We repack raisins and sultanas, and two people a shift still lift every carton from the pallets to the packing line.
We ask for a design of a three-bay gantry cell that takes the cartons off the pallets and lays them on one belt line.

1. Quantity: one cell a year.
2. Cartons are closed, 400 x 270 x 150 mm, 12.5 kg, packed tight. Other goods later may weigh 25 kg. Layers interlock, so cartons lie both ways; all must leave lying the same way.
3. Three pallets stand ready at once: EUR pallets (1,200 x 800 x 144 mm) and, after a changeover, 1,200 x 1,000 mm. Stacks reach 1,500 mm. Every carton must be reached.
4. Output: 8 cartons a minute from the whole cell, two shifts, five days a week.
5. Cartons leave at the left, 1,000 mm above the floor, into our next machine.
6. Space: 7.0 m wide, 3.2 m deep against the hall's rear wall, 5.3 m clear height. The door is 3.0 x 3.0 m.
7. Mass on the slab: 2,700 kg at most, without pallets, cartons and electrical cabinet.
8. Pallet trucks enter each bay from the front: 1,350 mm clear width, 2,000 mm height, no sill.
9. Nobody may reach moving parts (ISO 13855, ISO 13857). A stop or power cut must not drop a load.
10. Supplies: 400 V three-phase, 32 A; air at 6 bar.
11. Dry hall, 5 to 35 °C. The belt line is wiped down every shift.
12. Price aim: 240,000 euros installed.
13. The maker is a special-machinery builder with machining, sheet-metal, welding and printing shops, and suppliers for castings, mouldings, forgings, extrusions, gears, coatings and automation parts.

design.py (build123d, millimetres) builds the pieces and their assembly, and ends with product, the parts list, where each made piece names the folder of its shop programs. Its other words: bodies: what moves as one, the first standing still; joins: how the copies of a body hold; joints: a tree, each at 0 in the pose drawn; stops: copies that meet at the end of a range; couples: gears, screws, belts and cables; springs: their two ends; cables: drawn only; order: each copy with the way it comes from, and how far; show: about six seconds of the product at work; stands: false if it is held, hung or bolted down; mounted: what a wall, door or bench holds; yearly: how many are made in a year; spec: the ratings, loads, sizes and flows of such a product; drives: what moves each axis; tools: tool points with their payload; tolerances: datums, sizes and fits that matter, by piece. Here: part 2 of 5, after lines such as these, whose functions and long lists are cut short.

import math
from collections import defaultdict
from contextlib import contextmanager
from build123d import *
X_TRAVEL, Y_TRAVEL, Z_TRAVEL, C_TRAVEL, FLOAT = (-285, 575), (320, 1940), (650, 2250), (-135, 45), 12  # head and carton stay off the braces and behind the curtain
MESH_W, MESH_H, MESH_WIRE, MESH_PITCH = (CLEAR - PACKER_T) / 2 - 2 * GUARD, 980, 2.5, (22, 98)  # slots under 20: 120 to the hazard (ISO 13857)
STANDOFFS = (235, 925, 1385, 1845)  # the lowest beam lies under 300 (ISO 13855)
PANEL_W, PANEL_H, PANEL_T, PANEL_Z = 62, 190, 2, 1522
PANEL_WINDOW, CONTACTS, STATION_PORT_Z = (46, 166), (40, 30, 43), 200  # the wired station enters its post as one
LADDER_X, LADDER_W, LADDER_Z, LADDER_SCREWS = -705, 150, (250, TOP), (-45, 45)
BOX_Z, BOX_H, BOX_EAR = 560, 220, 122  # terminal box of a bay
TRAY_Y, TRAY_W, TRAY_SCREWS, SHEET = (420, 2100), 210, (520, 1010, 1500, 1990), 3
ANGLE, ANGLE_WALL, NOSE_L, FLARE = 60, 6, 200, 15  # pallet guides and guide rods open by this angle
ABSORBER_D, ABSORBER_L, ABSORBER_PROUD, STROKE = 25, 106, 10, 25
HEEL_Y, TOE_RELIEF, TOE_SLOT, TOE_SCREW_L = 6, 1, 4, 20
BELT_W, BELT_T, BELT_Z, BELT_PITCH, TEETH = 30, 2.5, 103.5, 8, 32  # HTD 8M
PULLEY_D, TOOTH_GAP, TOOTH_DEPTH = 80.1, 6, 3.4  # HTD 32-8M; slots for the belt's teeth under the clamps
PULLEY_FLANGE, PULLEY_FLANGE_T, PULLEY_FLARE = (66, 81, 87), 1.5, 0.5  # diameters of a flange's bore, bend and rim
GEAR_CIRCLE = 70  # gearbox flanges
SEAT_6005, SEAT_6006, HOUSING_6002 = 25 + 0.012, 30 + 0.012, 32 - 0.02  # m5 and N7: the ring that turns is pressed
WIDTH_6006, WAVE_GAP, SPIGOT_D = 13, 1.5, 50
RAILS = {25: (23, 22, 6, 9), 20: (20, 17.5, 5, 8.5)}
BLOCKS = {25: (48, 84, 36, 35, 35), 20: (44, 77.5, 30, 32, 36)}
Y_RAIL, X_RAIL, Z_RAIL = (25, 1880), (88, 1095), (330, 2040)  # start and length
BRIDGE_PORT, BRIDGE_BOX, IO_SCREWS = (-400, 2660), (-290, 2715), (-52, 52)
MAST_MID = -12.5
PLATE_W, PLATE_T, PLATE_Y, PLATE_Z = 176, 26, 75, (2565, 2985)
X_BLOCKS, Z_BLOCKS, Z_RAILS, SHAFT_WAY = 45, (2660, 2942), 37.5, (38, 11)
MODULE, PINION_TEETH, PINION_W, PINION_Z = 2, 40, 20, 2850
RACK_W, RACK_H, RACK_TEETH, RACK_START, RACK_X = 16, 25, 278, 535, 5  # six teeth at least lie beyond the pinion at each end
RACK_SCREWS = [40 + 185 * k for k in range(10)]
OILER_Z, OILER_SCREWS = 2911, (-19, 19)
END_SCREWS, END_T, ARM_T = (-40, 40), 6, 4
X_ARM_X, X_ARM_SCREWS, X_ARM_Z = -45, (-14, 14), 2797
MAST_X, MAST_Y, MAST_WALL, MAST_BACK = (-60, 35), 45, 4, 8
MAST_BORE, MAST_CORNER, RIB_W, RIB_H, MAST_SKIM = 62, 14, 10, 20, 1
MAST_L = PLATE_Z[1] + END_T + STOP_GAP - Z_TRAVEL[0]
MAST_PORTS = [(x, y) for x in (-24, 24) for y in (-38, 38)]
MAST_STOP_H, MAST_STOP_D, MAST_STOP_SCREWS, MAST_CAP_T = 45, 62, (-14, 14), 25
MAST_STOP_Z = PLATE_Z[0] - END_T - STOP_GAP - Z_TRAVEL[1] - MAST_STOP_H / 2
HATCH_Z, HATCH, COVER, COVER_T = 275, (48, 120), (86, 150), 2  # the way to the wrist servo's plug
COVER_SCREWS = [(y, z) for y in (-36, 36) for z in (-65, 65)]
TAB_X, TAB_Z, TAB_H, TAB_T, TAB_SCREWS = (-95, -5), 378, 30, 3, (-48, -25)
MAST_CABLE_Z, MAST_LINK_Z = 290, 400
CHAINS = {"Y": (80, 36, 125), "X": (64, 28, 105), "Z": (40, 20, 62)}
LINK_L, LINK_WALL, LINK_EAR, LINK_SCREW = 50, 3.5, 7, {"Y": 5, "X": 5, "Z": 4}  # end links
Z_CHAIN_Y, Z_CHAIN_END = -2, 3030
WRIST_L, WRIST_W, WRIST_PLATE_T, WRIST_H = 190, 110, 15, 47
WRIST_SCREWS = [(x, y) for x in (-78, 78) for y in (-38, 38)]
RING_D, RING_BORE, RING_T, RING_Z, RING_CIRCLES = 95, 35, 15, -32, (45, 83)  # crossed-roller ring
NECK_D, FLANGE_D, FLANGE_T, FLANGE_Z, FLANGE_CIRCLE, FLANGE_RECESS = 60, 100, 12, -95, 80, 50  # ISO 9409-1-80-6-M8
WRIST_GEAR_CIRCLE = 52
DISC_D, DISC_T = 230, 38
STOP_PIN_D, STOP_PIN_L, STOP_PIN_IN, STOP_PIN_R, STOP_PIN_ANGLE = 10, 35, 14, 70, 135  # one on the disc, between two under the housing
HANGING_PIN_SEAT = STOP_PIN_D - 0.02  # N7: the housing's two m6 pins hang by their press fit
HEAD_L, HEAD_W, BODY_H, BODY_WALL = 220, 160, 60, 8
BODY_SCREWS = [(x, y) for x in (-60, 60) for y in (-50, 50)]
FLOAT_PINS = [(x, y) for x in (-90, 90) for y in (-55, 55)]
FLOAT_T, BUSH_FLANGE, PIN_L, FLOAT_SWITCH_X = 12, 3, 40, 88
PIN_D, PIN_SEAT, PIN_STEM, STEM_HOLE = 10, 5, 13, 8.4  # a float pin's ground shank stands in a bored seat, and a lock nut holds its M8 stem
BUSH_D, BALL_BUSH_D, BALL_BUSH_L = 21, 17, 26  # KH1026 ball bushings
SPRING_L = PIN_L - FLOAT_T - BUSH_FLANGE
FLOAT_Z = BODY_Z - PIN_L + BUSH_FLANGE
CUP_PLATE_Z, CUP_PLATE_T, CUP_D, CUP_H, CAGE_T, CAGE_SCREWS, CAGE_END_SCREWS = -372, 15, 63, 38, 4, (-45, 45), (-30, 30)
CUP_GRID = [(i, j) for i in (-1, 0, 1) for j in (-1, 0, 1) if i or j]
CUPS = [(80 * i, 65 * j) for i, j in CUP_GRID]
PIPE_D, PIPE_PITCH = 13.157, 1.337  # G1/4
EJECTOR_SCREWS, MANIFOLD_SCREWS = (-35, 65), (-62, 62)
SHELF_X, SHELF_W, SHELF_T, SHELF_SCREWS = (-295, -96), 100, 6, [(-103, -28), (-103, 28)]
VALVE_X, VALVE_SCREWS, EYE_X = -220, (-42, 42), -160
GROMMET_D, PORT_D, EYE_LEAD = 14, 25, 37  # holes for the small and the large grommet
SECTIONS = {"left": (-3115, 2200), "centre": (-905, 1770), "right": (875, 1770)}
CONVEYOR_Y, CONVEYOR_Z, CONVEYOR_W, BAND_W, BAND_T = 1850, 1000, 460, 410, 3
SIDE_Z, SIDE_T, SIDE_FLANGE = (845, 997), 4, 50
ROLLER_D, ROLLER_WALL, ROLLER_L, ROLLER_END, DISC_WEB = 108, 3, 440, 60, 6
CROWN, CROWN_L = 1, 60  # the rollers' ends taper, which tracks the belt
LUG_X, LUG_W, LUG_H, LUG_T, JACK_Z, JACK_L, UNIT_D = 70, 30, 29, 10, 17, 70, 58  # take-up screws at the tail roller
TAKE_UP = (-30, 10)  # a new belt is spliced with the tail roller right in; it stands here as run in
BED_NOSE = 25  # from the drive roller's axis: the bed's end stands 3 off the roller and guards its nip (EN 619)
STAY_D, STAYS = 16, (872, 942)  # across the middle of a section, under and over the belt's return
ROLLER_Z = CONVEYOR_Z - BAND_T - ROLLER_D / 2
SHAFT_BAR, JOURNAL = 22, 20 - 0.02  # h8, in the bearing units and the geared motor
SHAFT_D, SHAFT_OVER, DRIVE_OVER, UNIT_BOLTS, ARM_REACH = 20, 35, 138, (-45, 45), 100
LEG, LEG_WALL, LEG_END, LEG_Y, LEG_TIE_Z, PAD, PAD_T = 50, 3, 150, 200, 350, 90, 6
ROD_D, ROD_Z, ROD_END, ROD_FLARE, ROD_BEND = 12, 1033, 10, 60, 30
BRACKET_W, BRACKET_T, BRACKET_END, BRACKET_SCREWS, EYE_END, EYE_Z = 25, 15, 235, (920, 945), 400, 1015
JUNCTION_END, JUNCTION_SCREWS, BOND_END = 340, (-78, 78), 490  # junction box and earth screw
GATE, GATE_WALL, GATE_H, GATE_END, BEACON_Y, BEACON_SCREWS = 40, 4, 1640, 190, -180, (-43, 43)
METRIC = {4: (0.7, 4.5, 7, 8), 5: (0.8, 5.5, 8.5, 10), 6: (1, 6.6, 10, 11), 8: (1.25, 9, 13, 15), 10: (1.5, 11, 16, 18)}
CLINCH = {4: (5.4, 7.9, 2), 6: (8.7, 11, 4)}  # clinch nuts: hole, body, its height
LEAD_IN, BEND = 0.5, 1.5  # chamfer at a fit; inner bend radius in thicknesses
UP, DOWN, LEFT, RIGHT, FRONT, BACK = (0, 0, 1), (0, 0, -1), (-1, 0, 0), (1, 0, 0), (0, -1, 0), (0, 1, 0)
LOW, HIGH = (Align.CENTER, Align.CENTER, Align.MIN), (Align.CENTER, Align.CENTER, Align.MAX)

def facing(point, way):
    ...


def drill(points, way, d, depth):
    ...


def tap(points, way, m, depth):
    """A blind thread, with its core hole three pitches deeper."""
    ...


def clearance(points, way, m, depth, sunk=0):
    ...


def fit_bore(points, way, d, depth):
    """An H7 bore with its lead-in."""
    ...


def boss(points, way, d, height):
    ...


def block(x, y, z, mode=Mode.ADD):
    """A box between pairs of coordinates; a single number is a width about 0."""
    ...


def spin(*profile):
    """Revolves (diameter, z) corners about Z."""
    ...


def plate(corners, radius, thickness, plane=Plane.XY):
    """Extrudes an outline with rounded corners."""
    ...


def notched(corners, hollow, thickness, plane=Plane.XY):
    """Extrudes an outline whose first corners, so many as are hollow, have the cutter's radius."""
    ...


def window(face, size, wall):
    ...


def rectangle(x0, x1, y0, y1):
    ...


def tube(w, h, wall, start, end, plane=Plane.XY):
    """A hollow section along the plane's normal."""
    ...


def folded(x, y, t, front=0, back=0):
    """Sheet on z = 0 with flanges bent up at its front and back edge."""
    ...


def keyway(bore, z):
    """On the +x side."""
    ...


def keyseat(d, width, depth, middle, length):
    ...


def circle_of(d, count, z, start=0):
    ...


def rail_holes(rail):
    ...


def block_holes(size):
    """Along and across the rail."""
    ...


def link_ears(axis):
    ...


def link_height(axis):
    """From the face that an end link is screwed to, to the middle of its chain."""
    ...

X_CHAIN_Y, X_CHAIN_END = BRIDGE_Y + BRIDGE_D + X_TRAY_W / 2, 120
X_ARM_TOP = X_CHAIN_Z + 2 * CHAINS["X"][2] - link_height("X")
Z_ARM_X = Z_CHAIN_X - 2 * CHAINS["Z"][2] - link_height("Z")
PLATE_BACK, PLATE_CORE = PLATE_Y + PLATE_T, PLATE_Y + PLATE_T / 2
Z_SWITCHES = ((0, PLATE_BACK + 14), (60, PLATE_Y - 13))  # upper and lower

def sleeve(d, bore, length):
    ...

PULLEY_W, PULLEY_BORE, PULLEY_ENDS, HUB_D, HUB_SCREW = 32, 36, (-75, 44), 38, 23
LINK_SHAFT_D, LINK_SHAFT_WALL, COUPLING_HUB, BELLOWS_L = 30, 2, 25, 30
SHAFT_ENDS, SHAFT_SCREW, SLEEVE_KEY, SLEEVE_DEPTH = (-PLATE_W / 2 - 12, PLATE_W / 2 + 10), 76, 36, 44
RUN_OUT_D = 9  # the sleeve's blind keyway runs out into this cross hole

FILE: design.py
def make_pinion_shaft():
    """z is the carriage's x. The gearbox's shaft enters the sleeve at +z."""
    (tail, nose), shoulder = SHAFT_ENDS, RACK_X + PINION_W / 2
    with BuildPart() as part:
        spin((0, tail), (24, tail), (SEAT_6005, tail + 0.5), (SEAT_6005, shoulder), (34, shoulder), (34, nose - 0.5), (33, nose), (0, nose))
        fit_bore([(0, 0, nose)], UP, 20, SLEEVE_DEPTH)
        drill([(17, 0, nose - SLEEVE_KEY)], RIGHT, RUN_OUT_D, 9)
        keyway(20, (nose - SLEEVE_KEY, nose))
        keyseat(25, 8, 4, RACK_X - 1, 18)
        drill([(-17, 0, SHAFT_SCREW)], LEFT, 5, 9)
    return part.part


def make_pinion_spacer():
    return sleeve(31, 25.1, PLATE_W / 2 + RACK_X - PINION_W / 2)


def make_carriage_top():
    """Meets the upper absorber, and carries a switch and the Z chain; x is the carriage's y, y runs to the left."""
    left = MAST_MID - Z_ARM_X + END_T
    with BuildPart() as part:
        folded((Z_CHAIN_Y - 42, PLATE_BACK + 26), (-PLATE_W / 2, left), END_T, back=Z_CHAIN_END - PLATE_Z[1] + LINK_L / 2)
        block((-100, PLATE_Y - 2), (-PLATE_W / 2, left), (0, 3 * END_T), Mode.SUBTRACT)
        clearance([(PLATE_CORE, x, 0) for x in END_SCREWS], DOWN, 6, END_T)
        drill([(Z_SWITCHES[0][1], -Z_SWITCHES[0][0], 0)], DOWN, 8, END_T)  # M8 x 1
        drill([(Z_CHAIN_Y + e, left, Z_CHAIN_END - PLATE_Z[1]) for e in link_ears("Z")], BACK, LINK_SCREW["Z"], END_T)
    return part.part


def make_carriage_bottom():
    """Meets the lower absorber, and carries a switch."""
    half, (x, y) = PLATE_W / 2, Z_SWITCHES[1]
    with BuildPart() as part:
        plate([(-half, PLATE_Y), (x - 10, PLATE_Y), (x - 10, y - 12), (half, y - 12), (half, PLATE_BACK), (-half, PLATE_BACK)], 3, END_T)
        clearance([(u, PLATE_CORE, 0) for u in END_SCREWS], DOWN, 6, END_T)
        drill([(x, y, 0)], DOWN, 8, END_T)  # M8 x 1
    return part.part


def make_x_chain_arm():
    """y from the carriage plate's back."""
    reach = X_CHAIN_Y - PLATE_BACK
    with BuildPart() as part:
        folded((-LINK_L / 2, LINK_L / 2), (0, reach + 53), ARM_T, front=X_ARM_Z - X_ARM_TOP + ARM_T + 12)
        clearance([(x, 0, X_ARM_Z - X_ARM_TOP + ARM_T) for x in X_ARM_SCREWS], FRONT, 6, ARM_T)
        clearance([(0, reach + e, 0) for e in link_ears("X")], DOWN, 5, ARM_T)
    return part.part


# ==== Mast
RIB_X = (MAST_MID + RACK_X - RACK_W / 2 - RIB_W, MAST_MID + RACK_X - RACK_W / 2)
WEB_X = -MAST_BORE / 2 - MAST_WALL
RAW_BACK, RAW_RIB, RAIL_SHOULDER = MAST_Y + MAST_SKIM, RIB_X[1] + MAST_SKIM, MAST_MID - Z_RAILS + RAILS[20][0] / 2
MAST_OUTLINE = [(MAST_X[0], -MAST_Y), (MAST_X[1] - 2, -MAST_Y), (MAST_X[1], 2 - MAST_Y), (MAST_X[1], RAW_BACK), (RAW_RIB, RAW_BACK),
                (RAW_RIB, MAST_Y + RIB_H), (RIB_X[0], MAST_Y + RIB_H), (RIB_X[0], RAW_BACK), (MAST_X[0], RAW_BACK),
                (MAST_X[0], MAST_Y - MAST_BACK), (WEB_X, MAST_Y - MAST_BACK), (WEB_X, MAST_WALL - MAST_Y), (MAST_X[0], MAST_WALL - MAST_Y)]
MAST_HOLLOW = [(s * x, y) for s in (1, -1) for x, y in (
    (MAST_BORE / 2 - MAST_CORNER, MAST_WALL - MAST_Y), (MAST_BORE / 2 - MAST_CORNER, -MAST_BORE / 2), (MAST_BORE / 2, -MAST_BORE / 2),
    (MAST_BORE / 2, MAST_BORE / 2), (MAST_BORE / 2 - MAST_CORNER, MAST_BORE / 2), (MAST_BORE / 2 - MAST_CORNER, MAST_Y - MAST_BACK))[::s]]
RACK_SCREW_Y = MAST_Y + 11


def make_mast():
    """A stock section, bought by the metre: hollow for the wrist drive, with an open channel for the chain and a rib for the rack.
    The seats of both rails and the rack are milled in one set-up; the left rail and the rack lie against shoulders."""
    with BuildPart() as part:
        with BuildSketch():
            Polygon(*MAST_OUTLINE, align=None)
            Polygon(*MAST_HOLLOW, align=None, mode=Mode.SUBTRACT)
        extrude(amount=MAST_L)
        for seat in ((MAST_X[0], RAIL_SHOULDER), (RIB_X[1], MAST_X[1])):
            block(seat, (MAST_Y, MAST_Y + RIB_H), (0, MAST_L), Mode.SUBTRACT)
        for s, wall in ((-1, MAST_BACK), (1, MAST_CORNER)):
            drill([(MAST_MID + s * Z_RAILS, MAST_Y, z) for z in rail_holes(Z_RAIL)], BACK, 5, wall)
            drill([(MAST_MID + s * Z_RAILS, MAST_Y, MAST_STOP_Z + z) for z in MAST_STOP_SCREWS], BACK, 6, wall)
        drill([(RIB_X[1], RACK_SCREW_Y, RACK_START + z) for z in RACK_SCREWS], RIGHT, 5, RIB_W)
        tap([(x, y, 0) for x, y in MAST_PORTS], DOWN, 6, 20)
        tap([(x, y, MAST_L) for x, y in MAST_PORTS], UP, 6, 17)
        drill([(WEB_X, Z_CHAIN_Y, MAST_CABLE_Z)], LEFT, PORT_D, MAST_WALL)
        for ear, wall in zip(link_ears("Z"), (MAST_WALL + MAST_CORNER, MAST_WALL)):
            drill([(WEB_X, Z_CHAIN_Y + ear, MAST_LINK_Z)], LEFT, LINK_SCREW["Z"], wall)
        window(Plane((MAST_X[1], 0, HATCH_Z), BACK, RIGHT), HATCH, MAST_WALL)
        tap([(MAST_X[1], y, HATCH_Z + z) for y, z in COVER_SCREWS], RIGHT, 4, 8)
        for x, wall in zip(TAB_SCREWS, (MAST_WALL, MAST_CORNER)):
            drill([(x, -MAST_Y, TAB_Z)], FRONT, 4, wall)
    return part.part


def make_mast_cover():
    with BuildPart() as part:
        plate(rectangle(-COVER[0] / 2, COVER[0] / 2, -COVER[1] / 2, COVER[1] / 2), 5, COVER_T)
        clearance([(y, z, 0) for y, z in COVER_SCREWS], DOWN, 4, COVER_T)
    return part.part


def make_mast_tab():
    """On the mast's front, beside the chain's end link."""
    with BuildPart() as part:
        plate(rectangle(*TAB_X, -TAB_H / 2, TAB_H / 2), 3, TAB_T)
        clearance([(x, 0, 0) for x in TAB_SCREWS], DOWN, 4, TAB_T)
    return part.part


def make_mast_cap():
    """Holds the upper absorber over the carriage plate, and reaches back over the switch."""
    with BuildPart() as part:
        plate([(WEB_X + 2, -MAST_Y), (MAST_X[1], -MAST_Y), (MAST_X[1], MAST_Y + 10), (MAST_MID + 15, PLATE_BACK + 24), (WEB_X + 2, PLATE_BACK + 24)], 4, MAST_CAP_T)
        clearance([(x, y, 0) for x, y in MAST_PORTS], DOWN, 6, MAST_CAP_T)
        drill([(MAST_MID, PLATE_CORE, 0)], DOWN, ABSORBER_D, MAST_CAP_T)
    return part.part


def make_mast_stop():
    """Holds the lower absorber and bridges the mast's rib; x from the middle between the rails."""
    left, right, over = RAIL_SHOULDER - MAST_MID - 1, RIB_X[1] - MAST_MID + 6, RIB_H + 3
    edge, ear = MAST_X[0] - MAST_MID, Z_SWITCHES[1][0] + 6
    with BuildPart() as part:
        notched([(left, over), (right, over), (right, 0), (ear, 0), (ear, 28), (45, MAST_STOP_D), (edge, MAST_STOP_D), (edge, 0), (left, 0)], 2, MAST_STOP_H, Plane.XY.offset(-MAST_STOP_H / 2))
        clearance([(s * Z_RAILS, MAST_STOP_D, z) for s in (-1, 1) for z in MAST_STOP_SCREWS], BACK, 6, MAST_STOP_D)
        drill([(0, PLATE_CORE - MAST_Y, MAST_STOP_H / 2)], UP, ABSORBER_D, MAST_STOP_H)
    return part.part


# ==== Wrist
WRIST_OUTLINE = rectangle(-WRIST_L / 2, WRIST_L / 2, -WRIST_W / 2, WRIST_W / 2)
PIN_GAP = math.degrees(2 * math.asin(STOP_PIN_D / 2 / STOP_PIN_R))  # between two stop pins that touch


def stop_pin(turn, z):
    return circle_of(2 * STOP_PIN_R, 1, z, STOP_PIN_ANGLE + turn)[0]


HOUSING_PINS = [stop_pin(end + s * PIN_GAP, -WRIST_PLATE_T - WRIST_H) for s, end in zip((-1, 1), C_TRAVEL)]


def make_wrist_plate():
    with BuildPart() as part:
        plate(WRIST_OUTLINE, 5, WRIST_PLATE_T, Plane.XY.offset(-WRIST_PLATE_T))
        fit_bore([(0, 0, 0)], UP, 40, 3)  # for the gearbox's spigot
        drill([(0, 0, 0)], UP, 37, WRIST_PLATE_T)
        clearance(circle_of(WRIST_GEAR_CIRCLE, 4, -WRIST_PLATE_T), DOWN, 5, WRIST_PLATE_T, 6)
        clearance([(x, y, -WRIST_PLATE_T) for x, y in MAST_PORTS], DOWN, 6, WRIST_PLATE_T, 7)
        drill([(x, y, 0) for x, y in WRIST_SCREWS], UP, 8, WRIST_PLATE_T)
    return part.part


def make_wrist_housing():
    top, bottom = -WRIST_PLATE_T, -WRIST_PLATE_T - WRIST_H
    with BuildPart() as part:
        plate(WRIST_OUTLINE, 5, WRIST_H, Plane.XY.offset(bottom))
        fit_bore([(0, 0, top)], UP, RING_D, top - RING_Z)  # for the crossed-roller ring
        drill([(0, 0, top)], UP, 68, WRIST_H)
        fit_bore([(0, 0, bottom)], DOWN, 75, 8)  # for the lip seal
        tap(circle_of(RING_CIRCLES[1], 8, RING_Z), UP, 4, 11)
        clearance([(x, y, bottom) for x, y in WRIST_SCREWS], DOWN, 8, WRIST_H, 9)
        fit_bore(HOUSING_PINS, DOWN, HANGING_PIN_SEAT, WRIST_H)
    return part.part


WRIST_HUB = (-40, -5)
WRIST_NOSE = WRIST_HUB[1]


def make_wrist_shaft():
    collar = FLANGE_Z + FLANGE_T
    with BuildPart() as part:
        spin((14, WRIST_NOSE - 0.5), (15, WRIST_NOSE), (RING_BORE - 1, WRIST_NOSE), (RING_BORE, WRIST_NOSE - 0.5), (RING_BORE, RING_Z), (NECK_D - 2, RING_Z),
             (NECK_D, RING_Z - 2), (NECK_D, collar), (FLANGE_D - 1, collar), (FLANGE_D, collar - 0.5), (FLANGE_D, FLANGE_Z + 0.5), (FLANGE_D - 1, FLANGE_Z),
             (FLANGE_RECESS + 1, FLANGE_Z), (FLANGE_RECESS, FLANGE_Z + 0.5), (FLANGE_RECESS, FLANGE_Z + 6), (24, FLANGE_Z + 6), (24, WRIST_HUB[0]), (14, WRIST_HUB[0]))
        keyway(14, WRIST_HUB)
        tap(circle_of(RING_CIRCLES[0], 8, RING_Z, 22.5), UP, 4, 11)
        drill(circle_of(FLANGE_CIRCLE, 6, FLANGE_Z, 30), DOWN, 8, FLANGE_T)
        fit_bore([(FLANGE_CIRCLE / 2, 0, FLANGE_Z)], DOWN, 8, FLANGE_T)  # for the dowel
    return part.part


# ==== Head
DISC_POCKET = 18


def make_tool_disc():
    """Its top on z = 0."""
    spigot = FLANGE_RECESS - 0.03
    with BuildPart() as part:
        spin((24, 5), (spigot - 1, 5), (spigot, 4.5), (spigot, 0), (DISC_D - 70, 0), (DISC_D - 16, -10), (DISC_D, -22), (DISC_D, 1 - DISC_T), (DISC_D - 2, -DISC_T),
             (120, -DISC_T), (120, DISC_POCKET - DISC_T), (24, DISC_POCKET - DISC_T))
        clearance(circle_of(FLANGE_CIRCLE, 6, 0, 30), UP, 8, DISC_T - DISC_POCKET)
        fit_bore([(FLANGE_CIRCLE / 2, 0, 0)], UP, 8, DISC_T - DISC_POCKET)  # for the dowel
        fit_bore([stop_pin(0, 0)], UP, STOP_PIN_D, STOP_PIN_IN + 1)
        tap([(x, y, -DISC_T) for x, y in BODY_SCREWS], DOWN, 8, 16)
    return part.part


def make_head_body():
    """Houses the ejector; its underside on z = 0."""
    with BuildPart() as part:
        tube(HEAD_W, BODY_H, BODY_WALL, -HEAD_L / 2, HEAD_L / 2, Plane.YZ.shift_origin((0, 0, BODY_H / 2)))
        clearance([(x, y, BODY_H) for x, y in BODY_SCREWS], UP, 8, BODY_WALL)
        drill([(x, y, 0) for x, y in BODY_SCREWS], DOWN, 16, BODY_WALL)  # for the key
        fit_bore([(x, y, 0) for x, y in FLOAT_PINS], DOWN, PIN_D, PIN_SEAT)  # keeps the pins parallel, at the pitch of their ball bushings
        drill([(x, y, 0) for x, y in FLOAT_PINS], DOWN, STEM_HOLE, BODY_WALL)
        clearance([(x, 0, 0) for x in EJECTOR_SCREWS], DOWN, 5, BODY_WALL)
    return part.part


def cage_deck(thickness):
    plate(rectangle(-HEAD_L / 2, HEAD_L / 2, -HEAD_W / 2, HEAD_W / 2), 5, thickness)
    for s in (-1, 1):
        tap([(x, s * HEAD_W / 2, thickness / 2) for x in CAGE_SCREWS], (0, s, 0), 5, 11)
    tap([(HEAD_L / 2, y, thickness / 2) for y in CAGE_END_SCREWS], RIGHT, 5, 11)


def make_float_plate():
    with BuildPart() as part:
        cage_deck(FLOAT_T)
        fit_bore([(x, y, 0) for x, y in FLOAT_PINS], DOWN, BUSH_D, FLOAT_T)  # for the bushes
        drill([(x, 0, 0) for x in MANIFOLD_SCREWS], DOWN, 5, FLOAT_T)
        drill([(FLOAT_SWITCH_X, 0, 0)], DOWN, 8, FLOAT_T)  # M8 x 1 for the float switch
    return part.part


BUSH_TOP = PIN_L - FLOAT


def make_float_bush():
    """Houses a ball bushing. The plate hangs on its flange, and that on the pin's head; its nose guides the spring and ends the float."""
    tight, floor_, top = BUSH_D + 0.04, BUSH_TOP - BALL_BUSH_L, BUSH_TOP
    with BuildPart() as part:
        spin((11, 0), (25, 0), (26, 0.5), (26, BUSH_FLANGE), (tight, BUSH_FLANGE), (tight, BUSH_FLANGE + FLOAT_T), (BUSH_D - 0.4, BUSH_FLANGE + FLOAT_T + 1), (BUSH_D - 0.4, top),
             (BALL_BUSH_D + 1, top), (BALL_BUSH_D, top - LEAD_IN), (BALL_BUSH_D, floor_), (11, floor_))
    return part.part


SPRING_D, SPRING_WIRE, SPRING_COILS, SPRING_FREE = 25, 1.6, 3, 32


def make_float_spring():
    """1.5 N/mm, 10 N as fitted."""
    with BuildPart() as part:
        Cylinder(SPRING_D / 2, SPRING_L, align=LOW)
        drill([(0, 0, 0)], DOWN, SPRING_D - 2 * SPRING_WIRE, SPRING_L)
    return part.part


CAGE_LEVELS = (CUP_PLATE_Z + CUP_PLATE_T / 2, FLOAT_Z + FLOAT_T / 2)


def make_cage_plate():
    """y is the height from the mast's foot."""
    top = FLOAT_Z + FLOAT_T
    with BuildPart() as part:
        plate(rectangle(5 - HEAD_L / 2, HEAD_L / 2 - 5, CUP_PLATE_Z, top), 4, CAGE_T)
        with BuildSketch():
            with Locations((0, top - 62)):
                RectangleRounded(150, 80, 8)
        extrude(amount=CAGE_T, mode=Mode.SUBTRACT)
        clearance([(x, z, 0) for x in CAGE_SCREWS for z in CAGE_LEVELS], DOWN, 5, CAGE_T)
    return part.part


def make_cage_end():
    """Closes the cage on the right; y is the height from the mast's foot."""
    with BuildPart() as part:
        plate(rectangle(5 - HEAD_W / 2, HEAD_W / 2 - 5, CUP_PLATE_Z, FLOAT_Z + FLOAT_T), 4, CAGE_T)
        clearance([(x, z, 0) for x in CAGE_END_SCREWS for z in CAGE_LEVELS], DOWN, 5, CAGE_T)
    return part.part


def make_cup_plate():
    """Each G1/4 hole takes a cup from below and a hose fitting from above."""
    with BuildPart() as part:
        cage_deck(CUP_PLATE_T)
        drill([(x, y, 0) for x, y in CUPS], DOWN, PIPE_D, CUP_PLATE_T)
        drill([(x, y, 0) for x, y in SHELF_SCREWS], DOWN, 5, CUP_PLATE_T)
        drill([(0, 0, 0)], DOWN, 40, CUP_PLATE_T)
    return part.part


def make_valve_shelf():
    with BuildPart() as part:
        plate(rectangle(*SHELF_X, -SHELF_W / 2, SHELF_W / 2), 6, SHELF_T)
        clearance([(x, y, 0) for x, y in SHELF_SCREWS], DOWN, 5, SHELF_T)
        drill([(VALVE_X + x, s * 38, 0) for x, s in zip(VALVE_SCREWS, (-1, 1))] + [(EYE_X, s * 15, 0) for s in (-1, 1)], DOWN, 4, SHELF_T)
        drill([(EYE_X + EYE_LEAD, 0, 0)], DOWN, GROMMET_D, SHELF_T)  # the height sensor's lead
    return part.part


# ==== Conveyor; x from a section's middle
def conveyor_side(length):
    """Outer face on z = 0, y is the height. The same piece serves front and rear."""
    ends = lambda reach: [s * (length / 2 - reach) for s in (-1, 1)]
    with BuildPart() as part:
        folded((-length / 2, length / 2), SIDE_Z, SIDE_T, front=SIDE_FLANGE)
        with BuildSketch():
            with Locations(*[(x, ROLLER_Z) for x in ends(0)]):
                SlotCenterToCenter(2 * (ROLLER_END - TAKE_UP[0]), SHAFT_BAR + 4)
            with Locations(*[(x, ROLLER_Z + z) for x in ends(ROLLER_END - sum(TAKE_UP) / 2) for z in UNIT_BOLTS]):
                SlotCenterToCenter(TAKE_UP[1] - TAKE_UP[0] + 6, 9)  # the bolts' square necks stop 3 short of each end
        extrude(amount=SIDE_T, mode=Mode.SUBTRACT)
        clearance([(x, ROLLER_Z - 10, 0) for x in ends(ROLLER_END + ARM_REACH)], DOWN, 8, SIDE_T)
        clearance([(0, z, 0) for z in STAYS], DOWN, 6, SIDE_T)
        drill([(x, z, 0) for x in ends(BRACKET_END) for z in BRACKET_SCREWS], DOWN, CLINCH[6][0], SIDE_T)
        drill([(ends(EYE_END)[1], z, 0) for z in BRACKET_SCREWS], DOWN, 4, SIDE_T)
        drill([(x, SIDE_Z[0], 30) for x in [ends(JUNCTION_END)[1] + u for u in JUNCTION_SCREWS] + ends(BOND_END)[1:]], FRONT, 4, SIDE_T)
    return part.part


def conveyor_bed(length):
    """Upside down; the belt slides on z = 0, toward the drive roller at -x."""
    half, width = length / 2 - ROLLER_END - ROLLER_D / 2 + TAKE_UP[0] - 4, CONVEYOR_W / 2 - SIDE_T
    with BuildPart() as part:
        folded((ROLLER_END + BED_NOSE - length / 2, half), (-width, width), SHEET, 40, 40)
    return part.part


def rod_corners(length):
    """Both ends bend outward, toward +y."""
    knee = Vector(length / 2 - ROD_END - ROD_FLARE, 0)
    tip = knee + Vector(ROD_FLARE, 0).rotate(Axis.Z, FLARE)
    return [Vector(-tip.X, tip.Y), -knee, knee, tip]


def guide_rod(length):
    """It is screwed to its brackets from behind, so nothing stands inside the line that it guides along."""
    tip, knee, *_ = corners = rod_corners(length)
    with BuildPart() as part:
        with BuildLine():
            FilletPolyline(*corners, radius=ROD_BEND)
        with BuildSketch(Plane(tip, z_dir=knee - tip)):
            Circle(ROD_D / 2)
        sweep()
        drill([(s * (length / 2 - BRACKET_END), ROD_D / 2, 0) for s in (-1, 1)], BACK, 5, ROD_D)
    return part.part


SHORT, LONG = SECTIONS["centre"][1], SECTIONS["left"][1]


def make_conveyor_side():
    return conveyor_side(SHORT)


def make_long_conveyor_side():
    return conveyor_side(LONG)


def make_conveyor_bed():
    return conveyor_bed(SHORT)


def make_long_conveyor_bed():
    return conveyor_bed(LONG)


def make_guide_rod():
    return guide_rod(SHORT)


def make_long_guide_rod():
    return guide_rod(LONG)


def make_cross_stay():
    half = CONVEYOR_W / 2 - SIDE_T
    with BuildPart() as part:
        Cylinder(STAY_D / 2, 2 * half)
        for s in (-1, 1):
            tap([(0, 0, s * half)], (0, 0, s), 6, 14)
    return part.part


def make_conveyor_leg():
    with BuildPart() as part:
        tube(LEG, LEG, LEG_WALL, PAD_T, SIDE_Z[0] - PAD_T)
    return part.part


def make_leg_tie():
    with BuildPart() as part:
        tube(GATE, GATE, GATE_WALL, LEG / 2 - LEG_Y, LEG_Y - LEG / 2, Plane.XZ)
    return part.part


def make_leg_pad():
    with BuildPart() as part:
        plate(rectangle(-PAD / 2 - 15, PAD / 2 + 15, -30, 30), 5, PAD_T)
        drill([(s * (PAD / 2 - 4), 0, 0) for s in (-1, 1)], DOWN, 13.5, PAD_T)
    return part.part


def make_roller_shell():
    side = [(ROLLER_D, ROLLER_L / 2 - CROWN_L), (ROLLER_D - CROWN, ROLLER_L / 2), (ROLLER_D - 2 * ROLLER_WALL, ROLLER_L / 2)]
    with BuildPart() as part:
        spin(*side, *[(d, -z) for d, z in side[::-1]])
    return part.part


def make_takeup_lug():
    """Stands on the conveyor's side with its edge y = 0."""
    with BuildPart() as part:
        plate(rectangle(-LUG_W / 2, LUG_W / 2, 0, LUG_H), 2, LUG_T)
        drill([(0, JACK_Z, 0)], DOWN, 8, LUG_T)
    return part.part


def make_roller_disc():
    with BuildPart() as part:
        Cylinder(ROLLER_D / 2 - ROLLER_WALL - 0.2, DISC_WEB)
        drill([(0, 0, DISC_WEB / 2)], UP, SHAFT_BAR + 0.4, DISC_WEB)
        drill([(30, 0, DISC_WEB / 2)], UP, 9, DISC_WEB)  # vent for welding
    return part.part


SHOULDER = CONVEYOR_W / 2 + 2  # against the bearing inserts


def roller_shaft(over):
    tail, nose = -CONVEYOR_W / 2 - SHAFT_OVER, CONVEYOR_W / 2 + over
    spin((0, tail), (SHAFT_D - 2, tail), (JOURNAL, tail + 1), (JOURNAL, -SHOULDER), (SHAFT_BAR, -SHOULDER), (SHAFT_BAR, SHOULDER), (JOURNAL, SHOULDER), (JOURNAL, nose - 1), (SHAFT_D - 2, nose), (0, nose))


def make_tail_shaft():
    with BuildPart() as part:
        roller_shaft(SHAFT_OVER)
    return part.part


GEARMOTOR_Z, COLLAR_Z = CONVEYOR_W / 2 + 80, 49


def make_drive_shaft():
    with BuildPart() as part:
        roller_shaft(DRIVE_OVER)
        keyseat(SHAFT_D, 6, 3.5, GEARMOTOR_Z, 50)  # DIN 6885
    return part.part


def make_guide_bracket():
    """x outward from the conveyor's side, y is the height."""
    with BuildPart() as part:
        block((0, BRACKET_T), (BRACKET_SCREWS[0] - 15, ROD_Z + 14), BRACKET_W)
        clearance([(BRACKET_T, ROD_Z, 0)], RIGHT, 5, BRACKET_T)
        clearance([(BRACKET_T, z, 0) for z in BRACKET_SCREWS], RIGHT, 6, BRACKET_T)
    return part.part


def make_gate_post():
    with BuildPart() as part:
        tube(GATE, GATE, GATE_WALL, ROLLER_Z + 10, GATE_H - GATE)
    return part.part


def make_gate_bar():
    with BuildPart() as part:
        tube(GATE, GATE, GATE_WALL, -CONVEYOR_W / 2 - GATE, CONVEYOR_W / 2 + GATE, Plane.XZ)
        drill([(0, BEACON_Y, GATE / 2)], UP, 12, GATE_WALL)  # the beacon's lead
        drill([(0, BEACON_Y + y, GATE / 2) for y in BEACON_SCREWS], UP, 4, GATE_WALL)
    return part.part


def socket(z, across, depth):
    with BuildSketch(Plane.XY.offset(z)) as hexagon:
        RegularPolygon(across / 2, 6, major_radius=False)
    extrude(hexagon.sketch, -depth, mode=Mode.SUBTRACT)


def hexagon(across, z0, z1):
    with BuildSketch(Plane.XY.offset(z0)) as outline:
        RegularPolygon(across / 2, 6, major_radius=False)
    extrude(outline.sketch, z1 - z0)


def make_screw(m, length):
    """ISO 4762."""
    with BuildPart() as part:
        Cylinder(m / 2, length, align=HIGH)
        Cylinder(METRIC[m][2] / 2, m, align=LOW)
        socket(m, {4: 3, 5: 4, 6: 5, 8: 6, 10: 8}[m], 0.55 * m)
    return part.part


def make_rack_screw():
    with BuildPart() as part:
        spin((0, 0), (11.2, 0), (5, -3.1), (5, -25), (0, -25))
        socket(0, 3, 2)
    return part.part


def make_flange_screw():
    """ISO 7380-2 M6. Its flange spans a toe clamp's slot."""
    with BuildPart() as part:
        spin((0, -TOE_SCREW_L), (6, -TOE_SCREW_L), (6, 0), (13.6, 0), (13.6, 1.2), (10.5, 1.2), (8, 2.6), (5, 3.3), (0, 3.3))
        socket(3.3, 4, 2.1)
    return part.part


def make_set_screw(m, length):
    with BuildPart() as part:
        Cylinder(m / 2, length, align=HIGH)
        socket(0, m / 2, 2.5)
    return part.part


def make_jack_screw():
    with BuildPart() as part:
        Cylinder(4, JACK_L, align=HIGH)
        hexagon(13, 0, 5.3)
    return part.part


def make_coach_bolt():
    """Its square neck lies in a slot, so its nut is worked from outside alone."""
    with BuildPart() as part:
        spin((0, -25), (8, -25), (8, 0), (18, 0), (18, 1), (14, 3.4), (7, 4.8), (0, 4.8))
        block(8.4, 8.4, (-3, 0))
    return part.part


WELD_NUT_H = 6.5


def make_weld_nut():
    with BuildPart() as part:
        block(14, 14, (0, WELD_NUT_H))
        drill([(0, 0, 0)], DOWN, 8, WELD_NUT_H)
    return part.part


def make_clinch_nut(m):
    hole, body, height = CLINCH[m]
    with BuildPart() as part:
        spin((m, -0.9), (hole, -0.9), (hole, 0), (body, 0), (body, height), (m, height))
    return part.part


LUG_REACH = 22


def make_earth_lug(m):
    """Its barrel points to +x."""
    with BuildPart() as part:
        Cylinder(m / 2 + 2.5, 1, align=LOW)
        block((0, 12), 6, (0, 1))
        boss([(10, 0, 3)], RIGHT, 6, LUG_REACH - 10)
        drill([(0, 0, 0)], DOWN, m + 0.4, 1)
    return part.part


def make_nut(m, across, height, collar=0):
    with BuildPart() as part:
        hexagon(across, 0, height)
        if collar:
            boss([(0, 0, height)], UP, 0.9 * across, collar)
        drill([(0, 0, 0)], DOWN, m, height + collar)
    return part.part


def make_ring(outside, bore, width):
    with BuildPart() as part:
        Cylinder(outside / 2, width, align=LOW)
        drill([(0, 0, 0)], DOWN, bore, width)
    return part.part


def make_pulley_bearing(inner):
    """A ring of a 6006."""
    with BuildPart() as part:
        add(make_ring(38.2, 30, WIDTH_6006) if inner else make_ring(55, 38.6, WIDTH_6006))
        with Locations((0, 0, WIDTH_6006 / 2)):
            Torus(42.5 / 2, 3.5 if inner else 3.55, mode=Mode.ADD if inner else Mode.SUBTRACT)
    return part.part

def make_key(width, height, length):
    """DIN 6885 A; it stands on x = 0."""
    with BuildPart() as part:
        with BuildSketch(Plane.YZ):
            SlotOverall(length, width, rotation=90)
        extrude(amount=height)
    return part.part


def make_pin(d, length):
    with BuildPart() as part:
        Cylinder(d / 2, length, align=LOW)
    return part.part


def make_grommet(hole):
    with BuildPart() as part:
        spin((hole - 6, -6), (hole - 1, -6), (hole, -5), (hole, 0), (hole + 4, 0), (hole + 4, 1.5), (hole - 6, 1.5))
    return part.part


def make_tube_plug(w, h, wall, lead=0):
    with BuildPart() as part:
        plate(rectangle(-w / 2, w / 2, -h / 2, h / 2), 1.5 * wall, 3)
        with BuildSketch():
            RectangleRounded(w - 2 * wall + 0.08, h - 2 * wall + 0.08, 0.5 * wall + 0.04)
            Rectangle(w - 2 * wall - 5, h - 2 * wall - 5, mode=Mode.SUBTRACT)
        extrude(amount=-12)
        if lead:
            drill([(0, 0, 3)], UP, lead, 3)
    return part.part


def make_mesh(width):
    wire, across, high = MESH_WIRE, round(width / MESH_PITCH[0]), round(MESH_H / MESH_PITCH[1])
    dx, dy = (width - wire) / across, (MESH_H - wire) / high
    cells = [Wire.make_polygon(rectangle(x, x + dx - wire, y, y + dy - wire))
             for x in (wire - width / 2 + i * dx for i in range(across)) for y in (wire - MESH_H / 2 + j * dy for j in range(high))]
    with BuildPart() as part:
        extrude(Face(Wire.make_polygon(rectangle(-width / 2, width / 2, -MESH_H / 2, MESH_H / 2)), cells), wire, clean=False)
    return part.part


def rail_outline(size, play=0.0):
    w, h = RAILS[size][0] / 2 + play, RAILS[size][1]
    side = [(w, 0), (w, 0.3 * h), (w - 2.5, 0.42 * h), (w - 2.5, 0.6 * h), (w, 0.72 * h), (w, 0.9 * h), (w - 2, h + play)]
    return side + [(-y, z) for y, z in side[::-1]]


def make_rail(size, rail):
    _, height, m, sunk = RAILS[size]
    with BuildPart() as part:
        with BuildSketch(Plane.YZ.offset(rail[0])):
            Polygon(*rail_outline(size), align=None)
        extrude(amount=rail[1])
        clearance([(x, 0, height) for x in rail_holes(rail)], UP, m, height, sunk)
    return part.part


def make_guide_block(size):
    """Recirculating-ball block with its end wipers."""
    width, length, height = BLOCKS[size][:3]
    with BuildPart() as part:
        block(length - 24, width, (5, height))
        block(length, width - 2, (5, height - 1))
        with BuildSketch(Plane.YZ):
            Polygon(*rail_outline(size, 0.03), align=None)
        extrude(amount=length / 2, both=True, mode=Mode.SUBTRACT)
        drill([(x, y, height) for x, y in block_holes(size)], UP, RAILS[size][2], 8)
    return part.part


def make_drive_pulley():
    """ISO 13050 H8M grooves: 3.6 deep, with a round bottom, flared flanks and rounded tips. Two flanges keep the belt on the teeth."""
    rim, depth, r, flare = PULLEY_D / 2, 3.6, 2.7, 7
    inside = [(d, PULLEY_W / 2 + out) for d, out in zip(PULLEY_FLANGE, (0, 0, PULLEY_FLARE))]
    flange = inside + [(d, z + PULLEY_FLANGE_T) for d, z in inside[::-1]]
    foot = Vector(0, r).rotate(Axis.Z, flare)
    flank = [tuple(p)[:2] for p in (foot, foot + Vector(depth, 0).rotate(Axis.Z, flare))]
    with BuildPart() as part:
        with BuildSketch() as wheel:
            Circle(rim)
            with PolarLocations(rim - depth + r, TEETH):
                Circle(r, mode=Mode.SUBTRACT)
                Polygon(*[(x, -y) for x, y in flank], *flank[::-1], align=None, mode=Mode.SUBTRACT)
            fillet([v for v in wheel.vertices() if Vector(v).length > rim - 0.01], 1)
        extrude(amount=PULLEY_W / 2, both=True)
        for s in (-1, 1):
            spin(*[(d, s * z) for d, z in flange])
        fit_bore([(0, 0, PULLEY_W / 2)], UP, PULLEY_BORE, PULLEY_W)
    return part.part


BACKLASH = 0.2


def make_pinion():
    """A tooth lies on +x."""
    pitch, pressure = MODULE * PINION_TEETH / 2, math.radians(20)
    base, root, tip = pitch * math.cos(pressure), pitch - 1.25 * MODULE, pitch + MODULE
    involute = lambda r: math.tan(a := math.acos(base / r)) - a
    half = lambda r: (math.pi * MODULE / 2 - BACKLASH) / (2 * pitch) + involute(pitch) - involute(max(r, base))
    radii = [root + (tip - root) * k / 4 for k in range(5)]
    at = lambda r, a: (r * math.cos(a), r * math.sin(a))
    with BuildPart() as part:
        with BuildSketch():
            with BuildLine():
                for k in range(PINION_TEETH):
                    a, step = 2 * math.pi * k / PINION_TEETH, 2 * math.pi / PINION_TEETH
                    Spline(*[at(r, a - half(r)) for r in radii])
                    ThreePointArc(at(tip, a - half(tip)), at(tip, a), at(tip, a + half(tip)))
                    Spline(*[at(r, a + half(r)) for r in radii[::-1]])
                    ThreePointArc(at(root, a + half(root)), at(root, a + step / 2), at(root, a + step - half(root)))
            make_face()
        extrude(amount=PINION_W / 2, both=True)
        fit_bore([(0, 0, PINION_W / 2)], UP, 25, PINION_W)
        keyway(25, PINION_W)
    return part.part


RACK_PITCH = math.pi * MODULE
RACK_L = RACK_TEETH * RACK_PITCH


def make_rack():
    """Teeth toward +y; it begins and ends in the middle of a tooth."""
    slope, line = math.tan(math.radians(20)), RACK_H - MODULE
    gap = [(s * (RACK_PITCH / 4 + h * slope), line + h) for s in (-1, 1) for h in (MODULE, -1.25 * MODULE)[::-s]]
    with BuildPart() as part:
        with BuildSketch(Plane.YZ):
            Polygon((0, 0), (RACK_H, 0), *[(y, (k + 0.5) * RACK_PITCH + z) for k in range(RACK_TEETH) for z, y in gap], (RACK_H, RACK_L), (0, RACK_L), align=None)
        extrude(amount=RACK_W / 2, both=True)
        with Locations(*[facing((RACK_W / 2, RACK_SCREW_Y - MAST_Y, z), RIGHT) for z in RACK_SCREWS]):
            CounterSinkHole(2.75, 5.6, RACK_W, 90)
    return part.part


def make_oiler():
    """On the carriage plate's back, with y downward; its felt wipes the top of the pinion."""
    with BuildPart() as part:
        block(52, 14, (0, 4))
        block(24, 22, (0, 24))
        block(PINION_W - 2, (0, OILER_Z - PINION_Z - MODULE * (PINION_TEETH / 2 + 1)), (1, 15))
        boss([(0, 0, 24)], UP, 22, 100)
        clearance([(x, 0, 0) for x in OILER_SCREWS], DOWN, 4, 4)
    return part.part


def make_band(centres, d, thickness, width, teeth=0):
    """A belt round two wheels, the first at the origin."""
    with BuildPart() as part:
        with BuildSketch(Plane.XZ):
            with Locations((centres / 2, 0)):
                SlotCenterToCenter(centres, d + 2 * thickness)
                SlotCenterToCenter(centres, d, mode=Mode.SUBTRACT)
            if teeth:
                with Locations((centres, 0)):
                    Circle(d / 2 + thickness / 2)
                    Circle(d / 2 - teeth, mode=Mode.SUBTRACT)
                    Rectangle(d, d, align=(Align.MAX, Align.CENTER), mode=Mode.SUBTRACT)
        extrude(amount=width / 2, both=True)
    return part.part


def make_conveyor_belt(length):
    """Its edges hug the rollers' crown."""
    centres, edge = length - 2 * ROLLER_END, BAND_W / 2
    taper = ROLLER_L / 2 - CROWN_L
    drop = CROWN / 2 * (edge - taper) / CROWN_L
    with BuildPart() as part:
        add(make_band(centres, ROLLER_D, BAND_T, BAND_W))
        for x, out in ((0, -1), (centres, 1)):
            with BuildSketch(Plane((x, 0, 0), x_dir=UP, z_dir=LEFT)) as wedges:
                for s in (-1, 1):
                    Polygon(*[(ROLLER_D / 2 + r, s * y) for r, y in ((0, taper), (1, taper), (1, edge), (-drop, edge))][::s], align=None)
            revolve(wedges.sketch, Axis((x, 0, 0), (0, out, 0)), 180)
    return part.part


def make_absorber():
    """The body's face, which ends the stroke, is z = 0."""
    with BuildPart() as part:
        Cylinder(ABSORBER_D / 2, ABSORBER_L, align=HIGH)
        Cylinder(4, STROKE, align=LOW)
    return part.part


def make_switch():
    """M8 x 1 barrel; it senses at z = 0."""
    with BuildPart() as part:
        Cylinder(4, 30, align=HIGH)
        Cylinder(3, 36, align=HIGH)
    return part.part


def make_coupling():
    """Two slit hubs and the bellows between them, which gives to misalignment."""
    root, end = BELLOWS_L / 2, BELLOWS_L / 2 + COUPLING_HUB
    folds = [(52 if k % 2 else 42, BELLOWS_L * k / 10 - root) for k in range(11)]
    with BuildPart() as part:
        spin((LINK_SHAFT_D, -end), (56, -end), (56, -root), *folds, (56, root), (56, end), (LINK_SHAFT_D, end), (LINK_SHAFT_D, root), (40, root), (40, -root), (LINK_SHAFT_D, -root))
        for s in (-1, 1):
            block((0, 30), 1.5, (s * (root + 4), s * end), Mode.SUBTRACT)
    return part.part


# Servos: flange, length, spigot, bolt circle, screw, shaft, its length
SERVOS = {"large": (86, 270, 70, 90, 6, 19, 35), "small": (60, 110, 50, 70, 4, 14, 30)}


def make_servo(size):
    """Flange on z = 0; the body's corners are fluted for the screws."""
    side, length, spigot, circle, m, shaft, _ = SERVOS[size]
    with BuildPart() as part:
        with BuildSketch():
            RectangleRounded(side, side, 0.12 * side)
        extrude(amount=length)
        chamfer(part.edges().group_by(Axis.Z)[-1], 0.1 * side)
        with BuildSketch(Plane.XY.offset(10)):
            with PolarLocations(circle / 2 + side / 4, 4, 45):
                SlotCenterToCenter(side / 2, 2 * m + 1)
        extrude(amount=length, mode=Mode.SUBTRACT)
        clearance(circle_of(circle, 4, 0, 45), DOWN, m, 10)
        boss([(0, 0, 0)], DOWN, spigot, 3)
        drill([(0, 0, -3)], DOWN, shaft + 0.1, 0.9 * length)
        drill([(0, 0, 0.1 * length)], DOWN, 0.5 * side + 1, 0.5 * length)
        if size == "large":  # angled plug of the hybrid cable
            block((-side / 2 - 34, -side / 2), 30, (length - 72, length - 40))
            boss([(-side / 2 - 19, 0, length - 72)], DOWN, 26, 65)
        else:
            boss([(0, 0, length)], UP, 16, 14)
    return part.part


def make_rotor(size):
    side, length, *_, shaft, reach = SERVOS[size]
    with BuildPart() as part:
        boss([(0, 0, -reach)], UP, shaft, reach + 0.9 * length - 4)
        boss([(0, 0, 0.1 * length + 0.1)], UP, 0.5 * side, 0.5 * length - 0.2)
    return part.part


# Planetary gearboxes: body, spigot, bolt circle, screw, shaft, its length, key, servo, height of the servo's face or axis, right-angled
GEARBOXES = {"Y": (64, SPIGOT_D, GEAR_CIRCLE, 5, 14, 35, 5, "large", 174, True), "X": (62, SPIGOT_D, GEAR_CIRCLE, 5, 14, 35, 5, "large", 130, False),
             "Z": (80, 60, GEAR_CIRCLE, 6, 20, 40, 6, "large", 174, True), "C": (60, 40, WRIST_GEAR_CIRCLE, 5, 14, 35, 5, "small", 100, False)}
ANGLE_REACH = 115


def servo_seat(axis):
    """Where the servo's flange lies on a gearbox whose output face is z = 0."""
    *_, height, angled = GEARBOXES[axis]
    return Location(Plane((ANGLE_REACH, 0, height), x_dir=UP, z_dir=RIGHT)) if angled else Pos(0, 0, height)


def gearbox_screws(axis):
    return circle_of(GEARBOXES[axis][2], 4, 0, 0 if axis == "C" else 45)


def make_gearbox(axis):
    d, spigot, circle, m, shaft, _, _, servo, height, angled = GEARBOXES[axis]
    side, _, recess, bolts, screw, _, _ = SERVOS[servo]
    seat, stage = servo_seat(axis), height - (d / 2 if angled else 40)
    with BuildPart() as part:
        Cylinder(d / 2, stage, align=LOW)
        boss([(0, 0, 0)], DOWN, spigot, 3)
        if circle > d - 8:
            with BuildSketch():
                RectangleRounded(d, d, 6)
            extrude(amount=14)
        for z in (0.35 * stage, 0.8 * stage):  # seams of the ring gear
            with Locations((0, 0, z)):
                Torus(d / 2, 1, mode=Mode.SUBTRACT)
        if angled:
            plate([(-d / 2, stage), (ANGLE_REACH - 55, stage), (ANGLE_REACH - 55, stage + d), (8, stage + d), (-d / 2, stage + 8)], 2, d, Plane.XZ.offset(-d / 2))
        with BuildSketch(Plane(seat)):
            RectangleRounded(side, side, 0.12 * side)
        extrude(amount=-60 if angled else -40)
        drill([(0, 0, -3)], DOWN, shaft + 6.1, 3 + (height - 15 if angled else stage - 4))
        drill([(0, 0, 20)], DOWN, d - 15, 30)
        with Locations(seat):
            Cylinder(recess / 2, 3, align=HIGH, mode=Mode.SUBTRACT)
            Cylinder(16.05, ANGLE_REACH if angled else 46, align=HIGH, mode=Mode.SUBTRACT)
            with Locations(*circle_of(bolts, 4, 0, 45)):
                Cylinder(screw / 2, 16, align=HIGH, mode=Mode.SUBTRACT)
        drill(gearbox_screws(axis), DOWN, m, 11)
    return part.part


def make_gearbox_output(axis):
    d, _, _, _, shaft, reach, key, _, height, angled = GEARBOXES[axis]
    with BuildPart() as part:
        boss([(0, 0, -3)], DOWN, shaft, reach - 3)
        boss([(0, 0, -3)], UP, shaft + 6, 3 + height - (16 if angled else 45) - 0.1)
        boss([(0, 0, 20.1)], UP, d - 16, 29.8)
        block((0, shaft / 2 + 0.4 * key), key, (2 - reach, -9))
    return part.part


def make_gearbox_input(axis):
    """Clamp hub for the servo's shaft, about the servo's flange."""
    *_, servo, _, angled = GEARBOXES[axis]
    shaft, reach = SERVOS[servo][5:]
    with BuildPart() as part:
        boss([(0, 0, -5)], DOWN, 32, ANGLE_REACH - 7 if angled else 40)
        drill([(0, 0, -5)], UP, shaft, reach - 3)
        block((0, 17), 1.5, (-2 - reach, -5), Mode.SUBTRACT)
    return part.part


def make_chain(axis, fixed, moving):
    """An energy chain about the middle of its bend, which lies toward -x, with legs of these lengths."""
    width, thick, radius = CHAINS[axis]
    pitch = 1.6 * thick

    def band(t):
        with BuildSketch(Plane.XZ) as loop:
            Circle(radius + t / 2)
            Circle(radius - t / 2, mode=Mode.SUBTRACT)
            Rectangle(2 * radius, 4 * radius, align=(Align.MIN, Align.CENTER), mode=Mode.SUBTRACT)
            for z, length in ((-radius, fixed), (radius, moving)):
                Polygon(*rectangle(0, length, z - t / 2, z + t / 2), align=None)
        return loop.sketch

    count = round(math.pi * radius / pitch)
    seams = [Rot(0, -180 * (k + 0.5) / count, 0) * Pos(0, 0, radius) for k in range(count)]
    seams += [Pos(pitch * (k + 0.5), 0, z) for z, length in ((-radius, fixed), (radius, moving)) for k in range(int((length - LINK_L) / pitch))]
    with BuildPart() as part:
        extrude(band(thick), width / 2, both=True)
        extrude(band(thick - 5), width / 2 - 4, both=True, mode=Mode.SUBTRACT)
    gap = Solid.make_box(0.35 * pitch, width, 0.55 * thick).locate(Pos(-0.175 * pitch, -width / 2, -0.275 * thick))
    return part.part.cut(*[seam * Pos(0, 0, s * thick / 2) * gap for seam in seams for s in (-1, 1)])


def make_end_link(axis):
    width, thick, _ = CHAINS[axis]
    with BuildPart() as part:
        block(LINK_L, width + 2 * LINK_WALL, (0, 2 * link_height(axis)))
        block(30, width + 2 * LINK_WALL + 4 * LINK_EAR - 1, (0, 6))
        block(LINK_L, width + 0.2, (LINK_WALL - 0.1, LINK_WALL + thick + 0.1), Mode.SUBTRACT)
        clearance([(0, e, 0) for e in link_ears(axis)], DOWN, LINK_SCREW[axis], 6)
    return part.part


# Sockets and glands of the boxes: place, the way that they look, diameter
GLAND_L = 12
CABINET_PORTS = [((-225, y, 80), LEFT, d) for y, d in ((180, 24), (140, 24), (100, 16))]
TERMINAL_PORTS = [((x, y, 90), UP, d) for x, y, d in ((0, 20, 32), (40, 45, 24), (-90, -10, 15), (-70, -30, 15), (-50, -45, 15), (60, -45, 22))]
TERMINAL_PORTS += [((x, s * 60, 55), (0, s, 0), d) for s in (-1, 1) for x, d in ((-80, 24), (-40, 22), (40, 22), (80, 15))] + [((-BOX_H / 2, 20, 55), LEFT, 32)]
TERMINAL_PORTS += [((BOX_H / 2, -20, 65), RIGHT, 15)]
CONNECTOR_PORTS = [((x, y, 110), UP, d) for x, y, d in ((-22, -26, 36), (22, -26, 36), (-22, 16, 36), (22, 10, 24), (22, 38, 22))] + [((-50, -30, 50), LEFT, 15)]
JUNCTION_PORTS = [((0, 0, 55), UP, 22), ((0, 28, 30), BACK, 22), ((65, 18, 30), RIGHT, 15)]


def make_enclosure(length, width, height, screws, m, ports, ear=4):
    """A box with a lid, on a back plate that has its fixing holes."""
    with BuildPart() as part:
        plate(rectangle(-length / 2, length / 2, -width / 2, width / 2), 5, height - 12)
        plate(rectangle(1 - length / 2, length / 2 - 1, 1 - width / 2, width / 2 - 1), 4, height)
        plate(rectangle(-length / 2, length / 2, -width / 2, width / 2), 5, 11, Plane.XY.offset(height - 11))
        block(2 * max(x for x, _ in screws) + 3 * m, 2 * max(y for _, y in screws) + 4 * m, (0, ear))
        block(length - 6, width - 6, (ear, height - 3), Mode.SUBTRACT)
        clearance([(x, y, 0) for x, y in screws], DOWN, m, ear)
        for point, way, d in ports:
            boss([point], way, d, GLAND_L)
    return part.part


TERMINAL_SCREWS = [(s * BOX_EAR, y) for s in (-1, 1) for y in LADDER_SCREWS]
STRIP_H = 6


def make_terminal_box():
    with BuildPart() as part:
        add(make_enclosure(BOX_H, 120, 90, TERMINAL_SCREWS, 4, TERMINAL_PORTS))
        block((BOX_H / 2, BOX_H / 2 + STRIP_H), 124, (11, 35))  # entry strip for the ladder's cables
    return part.part


def make_io_box():
    with BuildPart() as part:
        block(90, 30, (0, 26))
        block(116, 30, (0, 6))
        boss([(x, 0, 26) for x in (-30, -10, 10, 30)], UP, 12, 10)  # M12 sockets
        clearance([(x, 0, 0) for x in IO_SCREWS], DOWN, 4, 6)
    return part.part


def make_curtain():
    """Light curtain in its guard; x is the height."""
    with BuildPart() as part:
        block((STANDOFFS[0] + 20, STANDOFFS[-1] - 20), 30, (8, 38))
        for z, way in ((STANDOFFS[0], 1), (STANDOFFS[-1], -1)):
            block((z - 12 * way, z + 40 * way), 30, (0, 8))
            clearance([(z, 0, 0)], DOWN, 6, 8)
    return part.part


def make_button(head, height):
    with BuildPart() as part:
        spin((0, -28), (20, -28), (20, -14), (22, -14), (22, 0), (29.5, 0), (29.5, 9), (24, 11), (24, height - 4), (head, height - 4), (head, height - 1), (head - 6, height), (0, height))
    return part.part


def make_stop_button():
    with BuildPart() as part:
        spin((0, -28), (20, -28), (20, -14), (22, -14), (22, 0), (34, 0), (34, 12), (26, 20), (40, 26), (40, 36), (30, 42), (0, 44))
    return part.part


def make_contact_block():
    """With its holder, about the face of the button plate."""
    width, height, depth = CONTACTS
    with BuildPart() as part:
        block(width, height, (-depth - PANEL_T, -14))
        drill([(0, 0, -14)], UP, 20, 14)
    return part.part


def make_beacon():
    with BuildPart() as part:
        spin((0, 0), (50, 0), (70, 20), (70, 75), (68, 76), (70, 77), (70, 180), (60, 188), (0, 188))
        block(24, 100, (0, 4))
        clearance([(0, y, 0) for y in BEACON_SCREWS], DOWN, 4, 4)
    return part.part


def make_roller_ring(inner):
    outside, bore, circle = (62, RING_BORE, RING_CIRCLES[0]) if inner else (RING_D, 62.1, RING_CIRCLES[1])
    with BuildPart() as part:
        Cylinder(outside / 2, RING_T, align=LOW)
        drill([(0, 0, 0)], DOWN, bore, RING_T)
        clearance(circle_of(circle, 8, RING_T, 22.5 if inner else 0), UP, 4, RING_T, 4)
    return part.part


def make_float_pin():
    """Its shoulder seats on z = 0, in aluminium, so its nut is tightened to only 6 N m."""
    shank = PIN_SEAT + PIN_L
    with BuildPart() as part:
        spin((0, -PIN_STEM), (8, -PIN_STEM), (8, 0), (PIN_D, 0), (PIN_D, shank), (16, shank), (16, shank + 7), (0, shank + 7))
        socket(shank + 7, 5, 4)
    return part.part


def make_cup():
    """Bellows cup with its G1/4 stem toward -z."""
    with BuildPart() as part:
        spin((6, -7), (PIPE_D, -7), (PIPE_D, 0), (22, 0), (22, 8), (36, 10), (CUP_D, 17), (CUP_D, 19), (42, 25), (42, 27), (CUP_D, CUP_H - 1), (CUP_D, CUP_H),
             (CUP_D - 4, CUP_H), (37, 27), (37, 25), (CUP_D - 6, 18), (32, 12), (6, 12))
    return part.part


def make_fitting():
    with BuildPart() as part:
        boss([(0, 0, 0)], DOWN, PIPE_D, 7)
        hexagon(15, 0, 6)
        boss([(0, 0, 6)], UP, 13, 14)
        drill([(0, 0, 20)], UP, 6, 27)
    return part.part


EJECTOR_PORTS = {"air": (21, 22, 8), "blow-off": (6, 22, 6), "switch": (-6, 33, 4), "vacuum": (-20, 22, 10)}  # y, z, hose or lead
MANIFOLD_INLET = (-63, EJECTOR_PORTS["vacuum"][0], -14)


def make_ejector():
    """Multi-stage ejector with its check valve, vacuum switch and silencer."""
    with BuildPart() as part:
        block((-60, 100), 60, (0, 40))
        boss([(100, 0, 24)], RIGHT, 26, 30)
        boss([(100, 0, 24)], RIGHT, 16, 85)
        for y, z, d in EJECTOR_PORTS.values():
            boss([(-60, y, z)], LEFT, d + 5, 8)
        drill([(x, 0, 0) for x in EJECTOR_SCREWS], DOWN, 5, 10)
    return part.part


MANIFOLD_PORTS = [(45 * i, 22 * j) for i, j in CUP_GRID]


def make_manifold():
    """Hangs from z = 0: one port in, eight out."""
    with BuildPart() as part:
        block(110, 62, (-24, 0))
        block(138, 24, (-6, 0))
        boss([(x, y, -24) for x, y in MANIFOLD_PORTS], DOWN, 13, 8)
        boss([MANIFOLD_INLET], RIGHT, 15, 8)
        clearance([(x, 0, 0) for x in MANIFOLD_SCREWS], UP, 5, 6)
    return part.part


def make_valve_terminal():
    with BuildPart() as part:
        block(110, 90, (0, 6))
        block(110, 60, (0, 25))
        block((-55, -22), 60, (0, 85))
        for k in range(4):
            block((-18 + 18 * k, -2 + 18 * k), 56, (25, 62))
        boss([(-10 + 18 * k, -30, 16) for k in range(4)], FRONT, 12, 10)
        clearance([(x, s * 38, 0) for x, s in zip(VALVE_SCREWS, (-1, 1))], DOWN, 4, 6)
    return part.part


def make_height_sensor():
    """Its window stays 10 above a carton that has drawn the bellows shut."""
    with BuildPart() as part:
        block(44, 20, (0, 24))
        block(20, 42, (0, 6))
        boss([(0, 0, 24)], UP, 14, 1)
        clearance([(0, s * 15, 0) for s in (-1, 1)], DOWN, 4, 6)
    return part.part


def make_flange_bearing():
    with BuildPart() as part:
        plate([(-11, -57), (11, -57), (36, 0), (11, 57), (-11, 57), (-36, 0)], 10, 11)
        Cylinder(UNIT_D / 2, 22, align=LOW)
        drill([(0, 0, 0)], DOWN, 30.1, 22)
        clearance([(0, y, 0) for y in UNIT_BOLTS], DOWN, 8, 11)
    return part.part


def make_bearing_insert():
    with BuildPart() as part:
        boss([(0, 0, 2)], UP, 30, 31)
        drill([(0, 0, 0)], DOWN, SHAFT_D, 33)
        drill([(0, 15, 28)], BACK, 6, 8)
    return part.part
